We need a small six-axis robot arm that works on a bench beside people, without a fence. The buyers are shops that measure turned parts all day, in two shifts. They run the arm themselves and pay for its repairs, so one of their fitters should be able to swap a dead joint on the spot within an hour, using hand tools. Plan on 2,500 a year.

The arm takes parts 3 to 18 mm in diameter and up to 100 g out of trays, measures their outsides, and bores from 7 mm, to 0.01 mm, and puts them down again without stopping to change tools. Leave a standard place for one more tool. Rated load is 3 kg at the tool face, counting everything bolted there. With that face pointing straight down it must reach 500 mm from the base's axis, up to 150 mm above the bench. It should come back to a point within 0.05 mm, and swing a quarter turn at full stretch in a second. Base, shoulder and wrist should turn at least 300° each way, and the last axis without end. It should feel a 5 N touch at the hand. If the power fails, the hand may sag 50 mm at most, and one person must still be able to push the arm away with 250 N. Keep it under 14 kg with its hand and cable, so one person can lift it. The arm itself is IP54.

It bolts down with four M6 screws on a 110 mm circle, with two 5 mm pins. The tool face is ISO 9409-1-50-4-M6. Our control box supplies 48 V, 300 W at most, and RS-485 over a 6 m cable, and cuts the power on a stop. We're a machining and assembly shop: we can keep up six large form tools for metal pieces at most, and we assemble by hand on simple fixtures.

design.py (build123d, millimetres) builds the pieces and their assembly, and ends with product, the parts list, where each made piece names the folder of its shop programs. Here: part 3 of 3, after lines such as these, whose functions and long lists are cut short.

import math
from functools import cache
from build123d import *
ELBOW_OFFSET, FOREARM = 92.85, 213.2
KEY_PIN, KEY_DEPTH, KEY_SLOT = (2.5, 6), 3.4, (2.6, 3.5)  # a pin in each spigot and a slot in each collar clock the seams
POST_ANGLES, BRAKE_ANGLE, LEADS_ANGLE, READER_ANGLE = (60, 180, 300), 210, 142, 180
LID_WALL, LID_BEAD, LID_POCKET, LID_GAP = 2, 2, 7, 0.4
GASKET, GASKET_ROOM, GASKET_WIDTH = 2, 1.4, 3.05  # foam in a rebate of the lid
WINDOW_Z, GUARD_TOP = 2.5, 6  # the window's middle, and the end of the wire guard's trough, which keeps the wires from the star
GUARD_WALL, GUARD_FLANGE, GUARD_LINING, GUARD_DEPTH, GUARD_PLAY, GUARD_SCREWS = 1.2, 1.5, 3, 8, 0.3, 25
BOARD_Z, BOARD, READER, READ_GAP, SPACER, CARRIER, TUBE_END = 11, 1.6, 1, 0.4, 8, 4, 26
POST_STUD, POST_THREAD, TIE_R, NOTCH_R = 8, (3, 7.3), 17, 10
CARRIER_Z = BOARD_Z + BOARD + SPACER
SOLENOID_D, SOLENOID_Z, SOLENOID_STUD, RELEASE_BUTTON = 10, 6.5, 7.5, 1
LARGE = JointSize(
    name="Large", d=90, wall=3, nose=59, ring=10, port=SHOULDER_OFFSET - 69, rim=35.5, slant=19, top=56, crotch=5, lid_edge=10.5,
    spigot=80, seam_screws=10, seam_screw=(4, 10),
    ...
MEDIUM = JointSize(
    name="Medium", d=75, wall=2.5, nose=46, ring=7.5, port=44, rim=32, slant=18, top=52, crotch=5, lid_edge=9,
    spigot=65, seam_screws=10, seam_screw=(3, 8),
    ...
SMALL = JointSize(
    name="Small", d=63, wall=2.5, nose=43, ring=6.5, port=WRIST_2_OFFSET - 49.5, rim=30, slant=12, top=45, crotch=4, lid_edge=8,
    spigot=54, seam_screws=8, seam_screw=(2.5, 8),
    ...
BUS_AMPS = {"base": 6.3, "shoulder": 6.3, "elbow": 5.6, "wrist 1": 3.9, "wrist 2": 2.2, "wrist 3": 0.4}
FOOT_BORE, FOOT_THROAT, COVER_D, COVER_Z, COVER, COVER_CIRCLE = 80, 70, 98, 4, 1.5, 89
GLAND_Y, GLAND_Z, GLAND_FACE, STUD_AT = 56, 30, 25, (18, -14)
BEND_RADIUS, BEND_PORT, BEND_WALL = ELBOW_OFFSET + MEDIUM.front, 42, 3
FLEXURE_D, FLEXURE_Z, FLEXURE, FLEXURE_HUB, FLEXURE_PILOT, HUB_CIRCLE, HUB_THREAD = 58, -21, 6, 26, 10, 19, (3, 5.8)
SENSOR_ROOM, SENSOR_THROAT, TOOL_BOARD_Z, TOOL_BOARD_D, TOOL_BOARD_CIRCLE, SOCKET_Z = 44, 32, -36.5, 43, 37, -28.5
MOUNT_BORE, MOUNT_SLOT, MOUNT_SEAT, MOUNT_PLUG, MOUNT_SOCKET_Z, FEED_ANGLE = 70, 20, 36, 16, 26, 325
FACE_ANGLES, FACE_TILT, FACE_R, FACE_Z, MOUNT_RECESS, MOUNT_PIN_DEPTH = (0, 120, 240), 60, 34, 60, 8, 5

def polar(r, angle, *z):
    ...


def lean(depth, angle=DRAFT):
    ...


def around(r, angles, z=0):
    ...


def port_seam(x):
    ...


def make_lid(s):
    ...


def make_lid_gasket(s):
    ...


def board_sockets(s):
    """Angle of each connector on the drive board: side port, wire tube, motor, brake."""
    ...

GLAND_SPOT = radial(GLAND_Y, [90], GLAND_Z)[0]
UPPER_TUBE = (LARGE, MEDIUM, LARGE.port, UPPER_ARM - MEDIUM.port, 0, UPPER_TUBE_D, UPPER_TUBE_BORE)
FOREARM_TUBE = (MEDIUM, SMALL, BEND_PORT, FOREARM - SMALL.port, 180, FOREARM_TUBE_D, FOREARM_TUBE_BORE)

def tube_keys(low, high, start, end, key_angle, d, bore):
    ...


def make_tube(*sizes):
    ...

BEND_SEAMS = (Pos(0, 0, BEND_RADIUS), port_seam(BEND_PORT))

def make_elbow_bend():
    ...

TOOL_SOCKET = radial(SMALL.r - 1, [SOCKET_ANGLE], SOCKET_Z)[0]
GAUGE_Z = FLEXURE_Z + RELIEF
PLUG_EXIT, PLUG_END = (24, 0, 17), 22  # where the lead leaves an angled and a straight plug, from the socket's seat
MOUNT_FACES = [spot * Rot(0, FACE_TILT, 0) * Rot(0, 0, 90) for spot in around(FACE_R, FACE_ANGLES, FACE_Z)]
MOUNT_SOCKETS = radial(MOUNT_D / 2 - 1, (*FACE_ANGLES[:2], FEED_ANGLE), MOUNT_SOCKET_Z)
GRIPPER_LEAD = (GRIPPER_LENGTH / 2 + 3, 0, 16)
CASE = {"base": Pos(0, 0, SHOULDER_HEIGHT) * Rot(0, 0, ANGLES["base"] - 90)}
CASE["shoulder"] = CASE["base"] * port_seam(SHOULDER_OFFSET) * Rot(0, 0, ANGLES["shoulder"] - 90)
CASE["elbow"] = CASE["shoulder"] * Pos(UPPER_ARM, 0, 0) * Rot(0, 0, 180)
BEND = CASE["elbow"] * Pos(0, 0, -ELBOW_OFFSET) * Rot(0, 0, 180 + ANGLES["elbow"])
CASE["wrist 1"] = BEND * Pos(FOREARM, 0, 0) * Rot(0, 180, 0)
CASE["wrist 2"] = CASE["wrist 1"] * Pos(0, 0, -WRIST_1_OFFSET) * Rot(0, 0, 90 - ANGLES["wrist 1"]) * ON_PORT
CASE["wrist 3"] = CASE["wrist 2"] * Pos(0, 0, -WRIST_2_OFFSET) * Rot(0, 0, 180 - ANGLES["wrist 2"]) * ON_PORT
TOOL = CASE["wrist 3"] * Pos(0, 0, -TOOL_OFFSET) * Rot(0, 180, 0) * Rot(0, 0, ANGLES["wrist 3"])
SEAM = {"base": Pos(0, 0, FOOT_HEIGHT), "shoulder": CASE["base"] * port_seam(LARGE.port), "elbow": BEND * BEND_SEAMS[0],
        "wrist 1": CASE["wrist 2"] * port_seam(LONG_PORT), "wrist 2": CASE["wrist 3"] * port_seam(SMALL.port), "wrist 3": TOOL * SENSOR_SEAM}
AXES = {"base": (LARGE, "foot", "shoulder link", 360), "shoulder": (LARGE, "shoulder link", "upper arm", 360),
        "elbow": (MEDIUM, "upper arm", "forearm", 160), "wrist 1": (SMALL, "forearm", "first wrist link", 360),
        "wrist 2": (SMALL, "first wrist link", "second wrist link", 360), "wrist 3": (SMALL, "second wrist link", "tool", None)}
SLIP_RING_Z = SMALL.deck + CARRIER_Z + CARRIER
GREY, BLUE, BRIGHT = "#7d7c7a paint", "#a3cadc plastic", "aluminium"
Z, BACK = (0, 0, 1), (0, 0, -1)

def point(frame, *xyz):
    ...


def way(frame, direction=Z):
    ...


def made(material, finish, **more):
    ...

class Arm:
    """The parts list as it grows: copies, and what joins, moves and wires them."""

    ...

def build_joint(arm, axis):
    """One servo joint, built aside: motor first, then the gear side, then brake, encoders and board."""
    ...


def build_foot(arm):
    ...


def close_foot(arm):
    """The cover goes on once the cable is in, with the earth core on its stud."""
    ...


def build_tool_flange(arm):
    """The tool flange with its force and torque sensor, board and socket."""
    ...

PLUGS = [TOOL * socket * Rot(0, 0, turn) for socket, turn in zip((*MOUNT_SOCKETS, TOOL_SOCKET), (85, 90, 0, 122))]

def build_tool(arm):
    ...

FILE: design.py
def build_arm(arm):
    def joint(axis, direction):
        build_joint(arm, axis)
        arm.onto(f"{axis} joint", CASE[axis], direction, 15)

    def tube(name, sizes, body, place):
        arm.aside(name.lower() + " set")
        copy = arm.fit(name, made("aluminium 6061-T6", BRIGHT), make_tube(*sizes), body, place)
        for spot in tube_keys(*sizes):
            arm.dowel("Key pin", KEY_PIN, KEY_DEPTH, body, place * spot, copy)
        arm.onto(name.lower() + " set", place, travel=15)

    toward_port = (-1, 0, 0)
    build_foot(arm)
    joint("base", Z)
    arm.seam(LARGE, SEAM["base"], "foot")
    close_foot(arm)
    joint("shoulder", Z)
    arm.seam(LARGE, SEAM["shoulder"], "shoulder link")
    tube("Upper tube", UPPER_TUBE, "upper arm", CASE["shoulder"] * port_seam(0))
    arm.seam(LARGE, CASE["shoulder"] * port_seam(LARGE.port), "upper arm")
    joint("elbow", toward_port)
    arm.seam(MEDIUM, CASE["elbow"] * port_seam(MEDIUM.port), "upper arm")
    arm.fit("Elbow bend", made("aluminium A380", GREY), make_elbow_bend(), "forearm", BEND, BACK, travel=15)
    arm.seam(MEDIUM, SEAM["elbow"], "forearm")
    tube("Forearm tube", FOREARM_TUBE, "forearm", BEND * port_seam(0))
    arm.seam(MEDIUM, BEND * BEND_SEAMS[1], "forearm")
    joint("wrist 1", toward_port)
    arm.seam(SMALL, CASE["wrist 1"] * port_seam(SMALL.port), "forearm")
    joint("wrist 2", toward_port)
    arm.seam(SMALL, SEAM["wrist 1"], "first wrist link")
    joint("wrist 3", toward_port)
    arm.seam(SMALL, SEAM["wrist 2"], "second wrist link")
    build_tool_flange(arm)
    for axis, (s, *_) in AXES.items():
        at, body = CASE[axis], arm.named[axis]["body"]
        gasket = arm.add(f"{s.name} lid gasket", made("foam", "black rubber"), make_lid_gasket(s), body,
                         at * s.rim_plane.location * Pos(lean(GASKET / 2, s.slant), 0))
        arm.put(gasket, at, travel=45)
        arm.fit(f"{s.name} lid", made("PC-ABS", BLUE), make_lid(s), body, at, travel=45)
        arm.screws("ISO7380", 3, 6, body, [at * p for p in around(s.post_r, POST_ANGLES, s.lid_seat + LID_WALL)], travel=20)
    build_tool(arm)


# ---- Wiring: 48 V and an RS-485 pair go from board to board, and twist in each joint's wire tube.
# Through the joints that turn 360 degrees each way the wires lie loose, and are tied untwisted with the joint in the middle of its travel.
# They lie on the axis from the loop under the lid to the next wire guard, and the shorter that is, the finer they are.
# The data pair keeps a twist of its own there, which is not drawn
BUS = (("+48V", "red"), ("GND", "black"), ("BUS_A", "white"), ("BUS_B", "orange"))
TOOL_PINS = (("TOOL_A", "white"), ("TOOL_B", "brown"), ("DI1", "green"), ("DI0", "yellow"),
             ("+24V", "grey"), ("DO1", "pink"), ("DO0", "blue"), ("GND", "red"))  # M8, pins 1 to 8
GRIPPER_PINS = (1, 2, 5, 8)
SENSOR_PINS = (("+3V3", "red"), ("GND", "black"), ("SCK", "yellow"), ("MISO", "green"), ("MOSI", "blue"), ("CS", "white"))
X, BUNDLE = (1, 0, 0), 3.4


def wire_end(on, by, frame, at, out, **more):
    return {"on": on, "by": by, "at": point(frame, *at), "out": way(frame, out), **more}


def header(arm, axis, ref, **more):
    return {"board": arm.named[axis]["board"], "ref": ref, **more}


def harness(arm, name, after, first, second, via, cover=None, **more):
    run = {"via": ["a", *via, "b"], **({"cover": cover} if cover else {})}
    arm.harnesses.append({"name": name, "after": after, "ends": {"a": first, "b": second}, "runs": [run], **more})


def bus_wires(gauge, amps, ends=("a.{}", "b.{}"), outlet=None, cores=1):
    """Each pole may be shared between two cores, the second on pins 5 and 6. outlet is the net and pin of a fused supply."""
    wires = []
    for pin, (net, colour) in enumerate(BUS + BUS[:2] * (cores - 1), 1):
        size, load = (22 if gauge == 20 else 26, 0.05) if net.startswith("BUS") else (gauge, amps / cores)
        wires.append([net, *(end.format(pin) for end in ends), f"AWG{size} PTFE flex {colour}", load])
    if outlet:
        wires[0][:2] = outlet[0], ends[0].format(outlet[1])
    return wires


def carrier_tie(arm, axis):
    """The tie on the carrier plate's arm that keeps the twist away from J2."""
    spot = CASE[axis] * around(TIE_R, POST_ANGLES, AXES[axis][0].deck + CARRIER_Z + CARRIER + BUNDLE / 2)[0]
    return {"tie": arm.named[axis]["carrier"], "at": point(spot, 0, 0, 0), "along": way(spot, (0, 1, 0))}


def tongue_tie(arm, axis, **more):
    """The tie on the carrier plate's tongue that keeps twist and pull away from J1. In the last wrist it points past the slip ring."""
    s = AXES[axis][0]
    spot = CASE[axis] * around(s.tongue_r - 4.5, [0], s.deck + CARRIER_Z + CARRIER + BUNDLE / 2)[0]
    return {"tie": arm.named[axis]["carrier"], "at": point(spot, 0, 0, 0), "along": way(spot, polar(1, 20 * (axis == "wrist 3"), 0)), **more}


def over_carrier(axis, *spots):
    """Places given by radius, angle and height above the carrier plate."""
    return [point(CASE[axis], *polar(r, angle, AXES[axis][0].deck + CARRIER_Z + CARRIER + z)) for r, angle, z in spots]


def to_carrier_tie(axis):
    return over_carrier(axis, (12, 315, 6), (11, 5, 2))


def through_tube(axis):
    """From that tie in a loop that takes a share of the twist, into the wire guide and down the wire tube."""
    s = AXES[axis][0]
    high = s.top - LID_WALL - 2.4 - (s.deck + CARRIER_Z + CARRIER)
    loop = over_carrier(axis, (16, 115, 0.4 * high), (13, 165, 0.8 * high), (6, 205, high), (0, 0, high - 6.5))
    return loop + [point(CASE[axis], 0, 0, z) for z in (s.deck + CARRIER_Z, s.front + 2)]


def to_tongue_tie(axis):
    s = AXES[axis][0]
    return over_carrier(axis, (s.socket_r - 5, 338, 9.5), (s.tongue_r - 10, 355, 6))


def to_port(axis):
    """From the tongue down the board's notch, along the wire guard's trough, and out on the side port's axis."""
    s = AXES[axis][0]
    spots = ((s.tongue_r + 3.5, 0, s.deck + CARRIER_Z), (s.window_x - GUARD_DEPTH / 2, 0, s.deck + GUARD_TOP), (s.r + 2, 0, 0.5))
    return [point(CASE[axis], *p) for p in spots]


def wire_joint(arm, axis):
    s, named = AXES[axis][0], arm.named[axis]
    deck, sockets = CASE[axis] * Pos(0, 0, s.deck), board_sockets(s)
    gauge, amps = (20 if s.motor_plug == "JST VH" else 24), s.amps
    tab = wire_end(named["stator"], "lead", deck, polar(s.leads_r, LEADS_ANGLE, -0.5), Z, row=way(deck, polar(1, LEADS_ANGLE + 90, 0)), pitch=1.5)
    bow = [point(deck, *polar(s.leads_r, LEADS_ANGLE, BOARD_Z + 3)), point(CASE[axis], *polar(s.socket_r, sockets["J3"] + 18, s.top - 10))]
    harness(arm, f"{axis} motor leads", named["last"], tab, header(arm, axis, "J3"), [s.leads[0], *bow],
            wires=[[net, f"a.{pin}", f"b.{pin}", f"AWG{gauge} PTFE {colour}", amps] for pin, net, colour in zip((1, 2, 3), "UVW", ("yellow", "red", "blue"))])
    coil = deck * around(s.pin_r, [BRAKE_ANGLE], CARRIER_Z)[0]
    harness(arm, f"{axis} brake leads", named["last"], wire_end(named["solenoid"], "lead", coil, (0, SOLENOID_D / 2 - 0.5, 0), Z, row=way(coil, X), pitch=1),
            header(arm, axis, "J4"), [s.leads[1]], wires=[["+48V_BRAKE", "a.1", "b.1", "AWG28 PTFE red", 0.04], ["BRAKE", "a.2", "b.2", "AWG28 PTFE black", 0.04]])


def wire_foot(arm):
    gland, stud = GLAND_SPOT, Pos(*STUD_AT, COVER_Z)
    wires = bus_wires(22, BUS_AMPS["base"], ("strip.{}", "b.{}"), cores=2)
    cores = [[net, str(pin), str(pin), kind.split()[-1] + (" 0.14 mm2" if net.startswith("BUS") else ""), amps] for pin, (net, _, _, kind, amps) in enumerate(wires, 1)]
    arm.harnesses.append({
        "name": "robot cable", "after": "@base joint",
        "ends": {"box": {"by": "open", "at": point(gland, 0, 0, 60), "out": way(gland, BACK)},
                 "strip": {"by": "strip", "at": point(gland, 0, 0, -22), "along": way(gland, BACK)},
                 "b": header(arm, "base", "J2", fitted_in_place=True), "pe": wire_end("Earth stud-1", "ring M4", stud, (0, 0, 0), (0, 1, 0), row=Z)},
        "holds": {"gland": {"by": "Cable gland-1", "at": point(gland, 0, 0, 15), "along": way(gland, BACK)}, "tie": carrier_tie(arm, "base")},
        "runs": [["box", 45, "gland", 37, "strip", 100, "pe"],
                 ["strip", 235, *through_tube("base")[::-1], "tie", 55, *to_carrier_tie("base")[::-1], "b"]],
        "cables": [{"kind": "7x0.34 screened robot cable", "d": 8.6, "from": "box", "to": "strip", "cores": [*cores, ["PE", "7", "7", "green-yellow 0.75 mm2"]]}],
        "wires": [*wires, ["PE", "strip.7", "pe.1", "0.75 mm2 green-yellow"]]})

def wire_bus(arm):
    """Each joint is threaded on the bench and gets both its plugs there. The far one hangs from its flange, and passes bend, tube and window as the seams are mated."""
    forearm = [point(BEND, *p) for p in ((0, 0, BEND_RADIUS - 5), (12, 0, 12), (BEND_PORT + 10, 0, 0), (FOREARM - 60, 0, 0))]
    # the axis crossed, the joint at whose side port the wires arrive, the joint fitted last, the way between, AWG, how they are fed, and the three lengths
    crossings = (("shoulder", "base", "shoulder", [], 24, {"cores": 2}, 55, 204, 30),
                 ("elbow", "wrist 1", "wrist 1", forearm, 20, {"outlet": ("+48V_OUT>+48V", 1)}, 50, 388, 27),
                 ("wrist 1", "wrist 2", "wrist 2", [], 24, {"outlet": ("+48V_OUT>+48V", 1)}, 45, 203, 27),
                 ("wrist 2", "wrist 3", "wrist 3", [], 26, {"outlet": ("+48V_WRIST>+48V", 6)}, 45, 186, 26))
    for axis, other, last, between, gauge, feed, tail, length, far_tail in crossings:
        later = {"after": f"@{last} joint"}
        harness(arm, f"bus through {axis}", arm.named[axis]["last"], header(arm, axis, "J2", fitted_in_place=True), header(arm, other, "J1", **later),
                [tail, *to_carrier_tie(axis), "tie", length, *through_tube(axis), *between, *to_port(other)[::-1], "tongue", far_tail, *to_tongue_tie(other)[::-1]],
                "twisted" if between else None, holds={"tie": carrier_tie(arm, axis), "tongue": tongue_tie(arm, other, **later)},
                wires=bus_wires(gauge, BUS_AMPS[axis], **feed))
    later = {"after": "@elbow joint"}
    harness(arm, "bus in the upper arm", "@shoulder joint", header(arm, "shoulder", "J1"), header(arm, "elbow", "J1", **later),
            [30, *to_tongue_tie("shoulder"), "low", 250, *to_port("shoulder"), *to_port("elbow")[::-1], "high", 28, *to_tongue_tie("elbow")[::-1]], "twisted",
            holds={"low": tongue_tie(arm, "shoulder"), "high": tongue_tie(arm, "elbow", **later)}, wires=bus_wires(22, BUS_AMPS["shoulder"], cores=2))
    ring, last, amps = CASE["wrist 3"] * Pos(0, 0, SLIP_RING_Z), arm.named["wrist 3"]["last"], BUS_AMPS["wrist 3"]
    brushes = wire_end("Slip ring stator-1", "lead", ring, polar(8, 330, 6), polar(0.8, 270, 0.6), row=way(ring, X), pitch=1)
    harness(arm, "slip ring's fixed leads", last, brushes, header(arm, "wrist 3", "J2"), [24],
            wires=[["+48V_TOOL", "a.1", "b.5", "AWG26 PTFE flex red", amps], *bus_wires(26, amps)[1:]])
    harness(arm, "slip ring's turning leads", last, wire_end("Slip ring rotor-1", "lead", ring, (0, 0, -3), BACK, pitch=1),
            {"board": "Tool board-1", "ref": "J1", "fitted_in_place": True, "after": "@tool flange"},
            [145, point(TOOL, 0, 0, TOOL_BOARD_Z - 2), *(point(TOOL, *polar(r, angle, SOCKET_Z + z)) for r, angle, z in ((6, 40, 1), (10, 110, 1), (9, 190, 0), (6, 280, -2)))],
            wires=bus_wires(26, amps))


def wire_tool(arm):
    def amps(pin):
        return 0.6 if pin in (5, 8) else 0.05

    def strands(pins, start="a", end="b"):
        """From a socket's pins, or from a plug, to a plug that numbers them anew."""
        return [[TOOL_PINS[pin - 1][0], f"{start}.{pin if start == 'a' else k}", f"{end}.{k}", f"AWG28 PTFE {TOOL_PINS[pin - 1][1]}", amps(pin)]
                for k, pin in enumerate(pins, 1)]

    def inline(k, side, mate):
        spot = TOOL * around(-3, FACE_ANGLES, MOUNT_SOCKET_Z + 12 * k)[k]
        return {"by": "JST SM 4", "body": "tool", "at": point(spot, 0, 0, 0), "out": way(spot, (side, 0, 0)), "row": way(spot, (0, 1, 0)), "fitted_in_place": True, "mates": mate}

    def potted(k, place):
        spots = {str(pin): point(TOOL * place, *polar(2.2 * (pin < 8), pin * 360 / 7, -8)) for pin in range(1, 9)}
        return wire_end(f"M8 socket-{k}", "lead", TOOL * place, (0, 0, -8), BACK, pins=spots)

    def plug(socket, drawn, place):
        return wire_end(f"M8 socket-{socket}", "M8 8", place, PLUG_EXIT, Z, drawn=drawn, exit=way(place, X))

    def lead(pins, d):
        cores = [[TOOL_PINS[pin - 1][0], str(pin), str(pin), TOOL_PINS[pin - 1][1], amps(pin)] for pin in pins]
        return [{"kind": f"{len(cores)}x0.14 cable", "d": d, "from": "a", "to": "b", "cores": cores}]

    harness(arm, "tool socket's leads", "Socket nut-1", potted(1, TOOL_SOCKET), {"board": "Tool board-1", "ref": "J2", "fitted_in_place": True},
            [36, point(TOOL, -3, -3, SOCKET_Z + 1)], wires=strands(range(1, 9)))
    loop = [point(TOOL, *polar(17, angle, FLEXURE_Z - 4.5)) for angle in (45, 90, 135)]
    harness(arm, "force sensor's leads", "@tool flange", wire_end("Gauge foil-1", "lead", TOOL, polar(17.5, 0, GAUGE_Z - 0.4), (0, 0.8, -0.6), row=way(TOOL, X), pitch=0.8),
            {"board": "Tool board-1", "ref": "J3"}, [65, *loop],
            wires=[[net, f"a.{pin}", f"b.{pin}", f"AWG30 PTFE {colour}", 0.03] for pin, (net, colour) in enumerate(SENSOR_PINS, 1)])
    # The sockets' leads get their plugs outside the open mount, and are then tucked in; the four spare ones of each are cut back
    arm.harnesses.append({
        "name": "mount's feed", "after": "Socket nut-4",
        "ends": {"a": potted(4, MOUNT_SOCKETS[2]), **{key: inline(k, -1, f"socket of gripper {k + 1}.b") for k, key in enumerate("cb")}},
        "runs": [["a", 55, "b"], ["b", 60, "c"]], "wires": strands(GRIPPER_PINS) + strands(GRIPPER_PINS, "b", "c")})
    for k in range(2):
        harness(arm, f"socket of gripper {k + 1}", "Socket nut-4", potted(k + 2, MOUNT_SOCKETS[k]), inline(k, 1, "mount's feed." + "cb"[k]),
                [55], wires=strands(GRIPPER_PINS))
    harness(arm, "patch lead", "Flange plug-1", plug(1, "Flange plug-1", PLUGS[3]),
            wire_end("M8 socket-4", "M8 8", PLUGS[2], (0, 0, PLUG_END), Z, drawn="Mount plug-1"), [98], cables=lead(GRIPPER_PINS, 4))
    for k, length in enumerate((135, 120)):
        harness(arm, f"lead of gripper {k + 1}", f"Gripper plug-{k + 1}", plug(k + 2, f"Gripper plug-{k + 1}", PLUGS[k]),
                wire_end(f"Gripper case-{k + 1}", "mould", TOOL * MOUNT_FACES[k], GRIPPER_LEAD, X), [length], cables=lead(GRIPPER_PINS, 4))


def wire_arm(arm):
    wire_foot(arm)
    for axis in AXES:
        wire_joint(arm, axis)
    wire_bus(arm)
    wire_tool(arm)


def jaws(gripper, travel):
    return {f"gripper {gripper} near jaw": travel}


if __name__ == "__main__":
    arm = Arm()
    build_arm(arm)
    wire_arm(arm)
    assembly = Compound(children=[
        *arm.copies["Foot"],  # Foot
        *arm.copies["Cable gland"],  # Cable gland
        *arm.copies["Large housing"],  # Large housing
        *arm.copies["Large stator"],  # Large stator
        *arm.copies["Bearing 6803 inner ring"],  # Bearing 6803 inner ring
        *arm.copies["Bearing 6803 outer ring"],  # Bearing 6803 outer ring
        *arm.copies["Retaining ring 26"],  # Retaining ring 26
        *arm.copies["Large motor shaft"],  # Large motor shaft
        *arm.copies["Large rotor"],  # Large rotor
        *arm.copies["Large rotor hub"],  # Large rotor hub
        *arm.copies["Large flexspline"],  # Large flexspline
        *arm.copies["Large circular spline"],  # Large circular spline
        *arm.copies["Large wave generator"],  # Large wave generator
        *arm.copies["Cap screw M3x25"],  # Cap screw M3x25
        *arm.copies["Large lip seal"],  # Large lip seal
        *arm.copies["Large wire tube"],  # Large wire tube
        *arm.copies["Large output flange"],  # Large output flange
        *arm.copies["Wave washer 26"],  # Wave washer 26
        *arm.copies["Cap screw M3x12"],  # Cap screw M3x12
        *arm.copies["Wire grommet 10"],  # Wire grommet 10
        *arm.copies["Large slide ring"],  # Large slide ring
        *arm.copies["Key pin"],  # Key pin
        *arm.copies["Brake spring"],  # Brake spring
        *arm.copies["Brake pin"],  # Brake pin
        *arm.copies["Shim ring"],  # Shim ring
        *arm.copies["Disc spring"],  # Disc spring
        *arm.copies["Large brake star"],  # Large brake star
        *arm.copies["Friction washer"],  # Friction washer
        *arm.copies["Clutch nut"],  # Clutch nut
        *arm.copies["Motor encoder ring"],  # Motor encoder ring
        *arm.copies["Large drive board"],  # Large drive board
        *arm.copies["Hexagon post 8"],  # Hexagon post 8
        *arm.copies["Output encoder ring 10"],  # Output encoder ring 10
        *arm.copies["Set screw"],  # Set screw
        *arm.copies["Large carrier plate"],  # Large carrier plate
        *arm.copies["Brake solenoid"],  # Brake solenoid
        *arm.copies["Solenoid plunger"],  # Solenoid plunger
        *arm.copies["Solenoid nut"],  # Solenoid nut
        *arm.copies["Bearing 6800 inner ring"],  # Bearing 6800 inner ring
        *arm.copies["Bearing 6800 outer ring"],  # Bearing 6800 outer ring
        *arm.copies["Hexagon post 17"],  # Hexagon post 17
        *arm.copies["Wire guard"],  # Wire guard
        *arm.copies["Wire guide"],  # Wire guide
        *arm.copies["Cap screw M2x6"],  # Cap screw M2x6
        *arm.copies["Countersunk screw M4x10"],  # Countersunk screw M4x10
        *arm.copies["Large flat ring"],  # Large flat ring
        *arm.copies["Foot cover"],  # Foot cover
        *arm.copies["Earth stud"],  # Earth stud
        *arm.copies["Earth nut"],  # Earth nut
        *arm.copies["Button screw M3x6"],  # Button screw M3x6
        *arm.copies["Upper tube"],  # Upper tube
        *arm.copies["Medium housing"],  # Medium housing
        *arm.copies["Medium stator"],  # Medium stator
        *arm.copies["Bearing 6802 inner ring"],  # Bearing 6802 inner ring
        *arm.copies["Bearing 6802 outer ring"],  # Bearing 6802 outer ring
        *arm.copies["Retaining ring 24"],  # Retaining ring 24
        *arm.copies["Medium motor shaft"],  # Medium motor shaft
        *arm.copies["Medium rotor"],  # Medium rotor
        *arm.copies["Medium rotor hub"],  # Medium rotor hub
        *arm.copies["Medium flexspline"],  # Medium flexspline
        *arm.copies["Medium circular spline"],  # Medium circular spline
        *arm.copies["Medium wave generator"],  # Medium wave generator
        *arm.copies["Cap screw M3x20"],  # Cap screw M3x20
        *arm.copies["Medium lip seal"],  # Medium lip seal
        *arm.copies["Medium wire tube"],  # Medium wire tube
        *arm.copies["Medium output flange"],  # Medium output flange
        *arm.copies["Wave washer 24"],  # Wave washer 24
        *arm.copies["Wire grommet 8"],  # Wire grommet 8
        *arm.copies["Medium slide ring"],  # Medium slide ring
        *arm.copies["Medium brake star"],  # Medium brake star
        *arm.copies["Medium drive board"],  # Medium drive board
        *arm.copies["Output encoder ring 8"],  # Output encoder ring 8
        *arm.copies["Medium carrier plate"],  # Medium carrier plate
        *arm.copies["Bearing 688 inner ring"],  # Bearing 688 inner ring
        *arm.copies["Bearing 688 outer ring"],  # Bearing 688 outer ring
        *arm.copies["Hexagon post 13"],  # Hexagon post 13
        *arm.copies["Countersunk screw M3x8"],  # Countersunk screw M3x8
        *arm.copies["Medium flat ring"],  # Medium flat ring
        *arm.copies["Elbow bend"],  # Elbow bend
        *arm.copies["Forearm tube"],  # Forearm tube
        *arm.copies["Small housing"],  # Small housing
        *arm.copies["Small stator"],  # Small stator
        *arm.copies["Small motor shaft"],  # Small motor shaft
        *arm.copies["Small rotor"],  # Small rotor
        *arm.copies["Small rotor hub"],  # Small rotor hub
        *arm.copies["Small flexspline"],  # Small flexspline
        *arm.copies["Small circular spline"],  # Small circular spline
        *arm.copies["Small wave generator"],  # Small wave generator
        *arm.copies["Cap screw M2.5x16"],  # Cap screw M2.5x16
        *arm.copies["Small lip seal"],  # Small lip seal
        *arm.copies["Small wire tube"],  # Small wire tube
        *arm.copies["Small output flange"],  # Small output flange
        *arm.copies["Small slide ring"],  # Small slide ring
        *arm.copies["Small brake star"],  # Small brake star
        *arm.copies["Small drive board"],  # Small drive board
        *arm.copies["Small carrier plate"],  # Small carrier plate
        *arm.copies["Countersunk screw M2.5x8"],  # Countersunk screw M2.5x8
        *arm.copies["Small flat ring"],  # Small flat ring
        *arm.copies["Long small housing"],  # Long small housing
        *arm.copies["Slip ring stator"],  # Slip ring stator
        *arm.copies["Slip ring rotor"],  # Slip ring rotor
        *arm.copies["Sensor housing"],  # Sensor housing
        *arm.copies["Clocking pin"],  # Clocking pin
        *arm.copies["Tool board"],  # Tool board
        *arm.copies["M8 socket"],  # M8 socket
        *arm.copies["Socket nut"],  # Socket nut
        *arm.copies["Tool plate"],  # Tool plate
        *arm.copies["Sensor seal"],  # Sensor seal
        *arm.copies["Sensor flexure"],  # Sensor flexure
        *arm.copies["Button screw M3x10"],  # Button screw M3x10
        *arm.copies["Gauge foil"],  # Gauge foil
        *arm.copies["Cap screw M2.5x12"],  # Cap screw M2.5x12
        *arm.copies["Sealing plug"],  # Sealing plug
        *arm.copies["Large lid gasket"],  # Large lid gasket
        *arm.copies["Large lid"],  # Large lid
        *arm.copies["Medium lid gasket"],  # Medium lid gasket
        *arm.copies["Medium lid"],  # Medium lid
        *arm.copies["Small lid gasket"],  # Small lid gasket
        *arm.copies["Small lid"],  # Small lid
        *arm.copies["Dowel pin"],  # Dowel pin
        *arm.copies["Adapter plate"],  # Adapter plate
        *arm.copies["Button screw M6x18"],  # Button screw M6x18
        *arm.copies["Tool mount"],  # Tool mount
        *arm.copies["Blanking plug"],  # Blanking plug
        *arm.copies["Cap screw M5x25"],  # Cap screw M5x25
        *arm.copies["Gripper flange"],  # Gripper flange
        *arm.copies["Gripper case"],  # Gripper case
        *arm.copies["Near jaw"],  # Near jaw
        *arm.copies["Far jaw"],  # Far jaw
        *arm.copies["Button screw M6x10"],  # Button screw M6x10
        *arm.copies["Pin holder"],  # Pin holder
        *arm.copies["Gauge pin"],  # Gauge pin
        *arm.copies["Gripper plug"],  # Gripper plug
        *arm.copies["Coupling nut"],  # Coupling nut
        *arm.copies["Finger"],  # Finger
        *arm.copies["Countersunk screw M2x6"],  # Countersunk screw M2x6
        *arm.copies["Mount plug"],  # Mount plug
        *arm.copies["Flange plug"],  # Flange plug
    ])

    product = {
        "name": "Six-axis collaborative robot arm, 3 kg, with gauging grippers",
        "yearly": 2500,
        "pieces": arm.pieces, "bodies": arm.bodies, "joins": arm.joins, "joints": arm.joints, "couples": arm.couples,
        "drives": arm.drives, "stops": arm.stops, "springs": arm.springs, "followers": arm.followers, "order": arm.order,
        "tools": [{"on": "Tool plate-1", "at": point(TOOL, 0, 0, 0), "payload_kg": 3}],
        # Rails: 48 V, 6.3 A at most, from the control box's fused supply by the foot's cable, and from board to board on J1 (side port) and J2 (wire tube):
        #   to the elbow on two Nano-Fit contacts (6 A each) and two wires a pole, AWG22, and AWG24 through the shoulder; behind the elbow's 6 A fuse AWG20;
        #   through wrist 1 AWG24 behind 5 A, through wrist 2 AWG26 behind 3 A;
        #   behind a 1 A fuse the 2 A slip ring of axis 6 and the tool board's JST GH (1 A); behind 0.5 A each brake's AWG28.
        #   Each drive board makes 12 V 0.15 A with a 100 V converter, and from it 5 V and 3.3 V; the tool board makes 3.3 V, and 24 V 0.6 A for the M8 socket.
        # Motors: three half bridges on the joint's own board, by J3 (peak 7.3 A large, 3.7 A medium, 2.9 A small), on 94, 47 or 22 uF: under 1.5 V of ripple.
        #   The control box takes the braking power. If the bus passes 54 V, the bridges short their windings, and a diode on each board clamps the rest.
        # Brakes: two low-side switches in series, one of each channel, by J4: 0.13 A to pull in, then pulsed down to hold.
        # Encoders: two absolute nonius read heads on that board face their rings; the controller reads the motor's, and the monitor the output's.
        # Force sensor: tool board, J3. Grippers: 24 V and RS-485 from the tool socket, by the patch lead and the mount's sockets.
        # Stop: on the pendant's button the control box slows the arm and opens the 48 V; the bridges lose their supply and the springs lift the brake pins.
        #   Either processor of a joint can stop its bridges and drop its brake without the other.
        "harnesses": arm.harnesses,
        "stands": False, "mounted": ["Foot-1"],  # by four M6 bolts, which belong to the table
        # 11.2 kg for the arm, and 1.1 kg for adapter, mount and grippers; IP54 holds as far as the tool face
        "spec": {"grams": 12300, "volts": 48, "watts": 300, "ip": 54, "mates": [["Foot-1", "PCD 110"], ["Tool plate-1", "PCD 50"]]},
        "show": [
            {"move": {"base": 50, "shoulder": 14, "elbow": 6, "wrist 1": -20, **jaws(1, 9)}, "seconds": 1.2},
            {"move": {"shoulder": -4, "elbow": 2, "wrist 1": 2}, "seconds": 1},
            {"move": jaws(1, -1), "seconds": 0.5},
            {"move": {"base": 0, "shoulder": 30, "elbow": 25, "wrist 1": -45, "wrist 2": 40, "wrist 3": -60}, "seconds": 1.2},
            {"move": {"base": -55, "shoulder": -4, "elbow": 2, "wrist 1": 2, "wrist 2": 0, "wrist 3": -120}, "seconds": 2},
            {"move": jaws(2, -9), "seconds": 0.5},
            {"move": {"base": 0, "shoulder": 0, "elbow": 0, "wrist 1": 0, "wrist 3": 0, **jaws(1, 0), **jaws(2, 0)}, "seconds": 1.2}],
    }
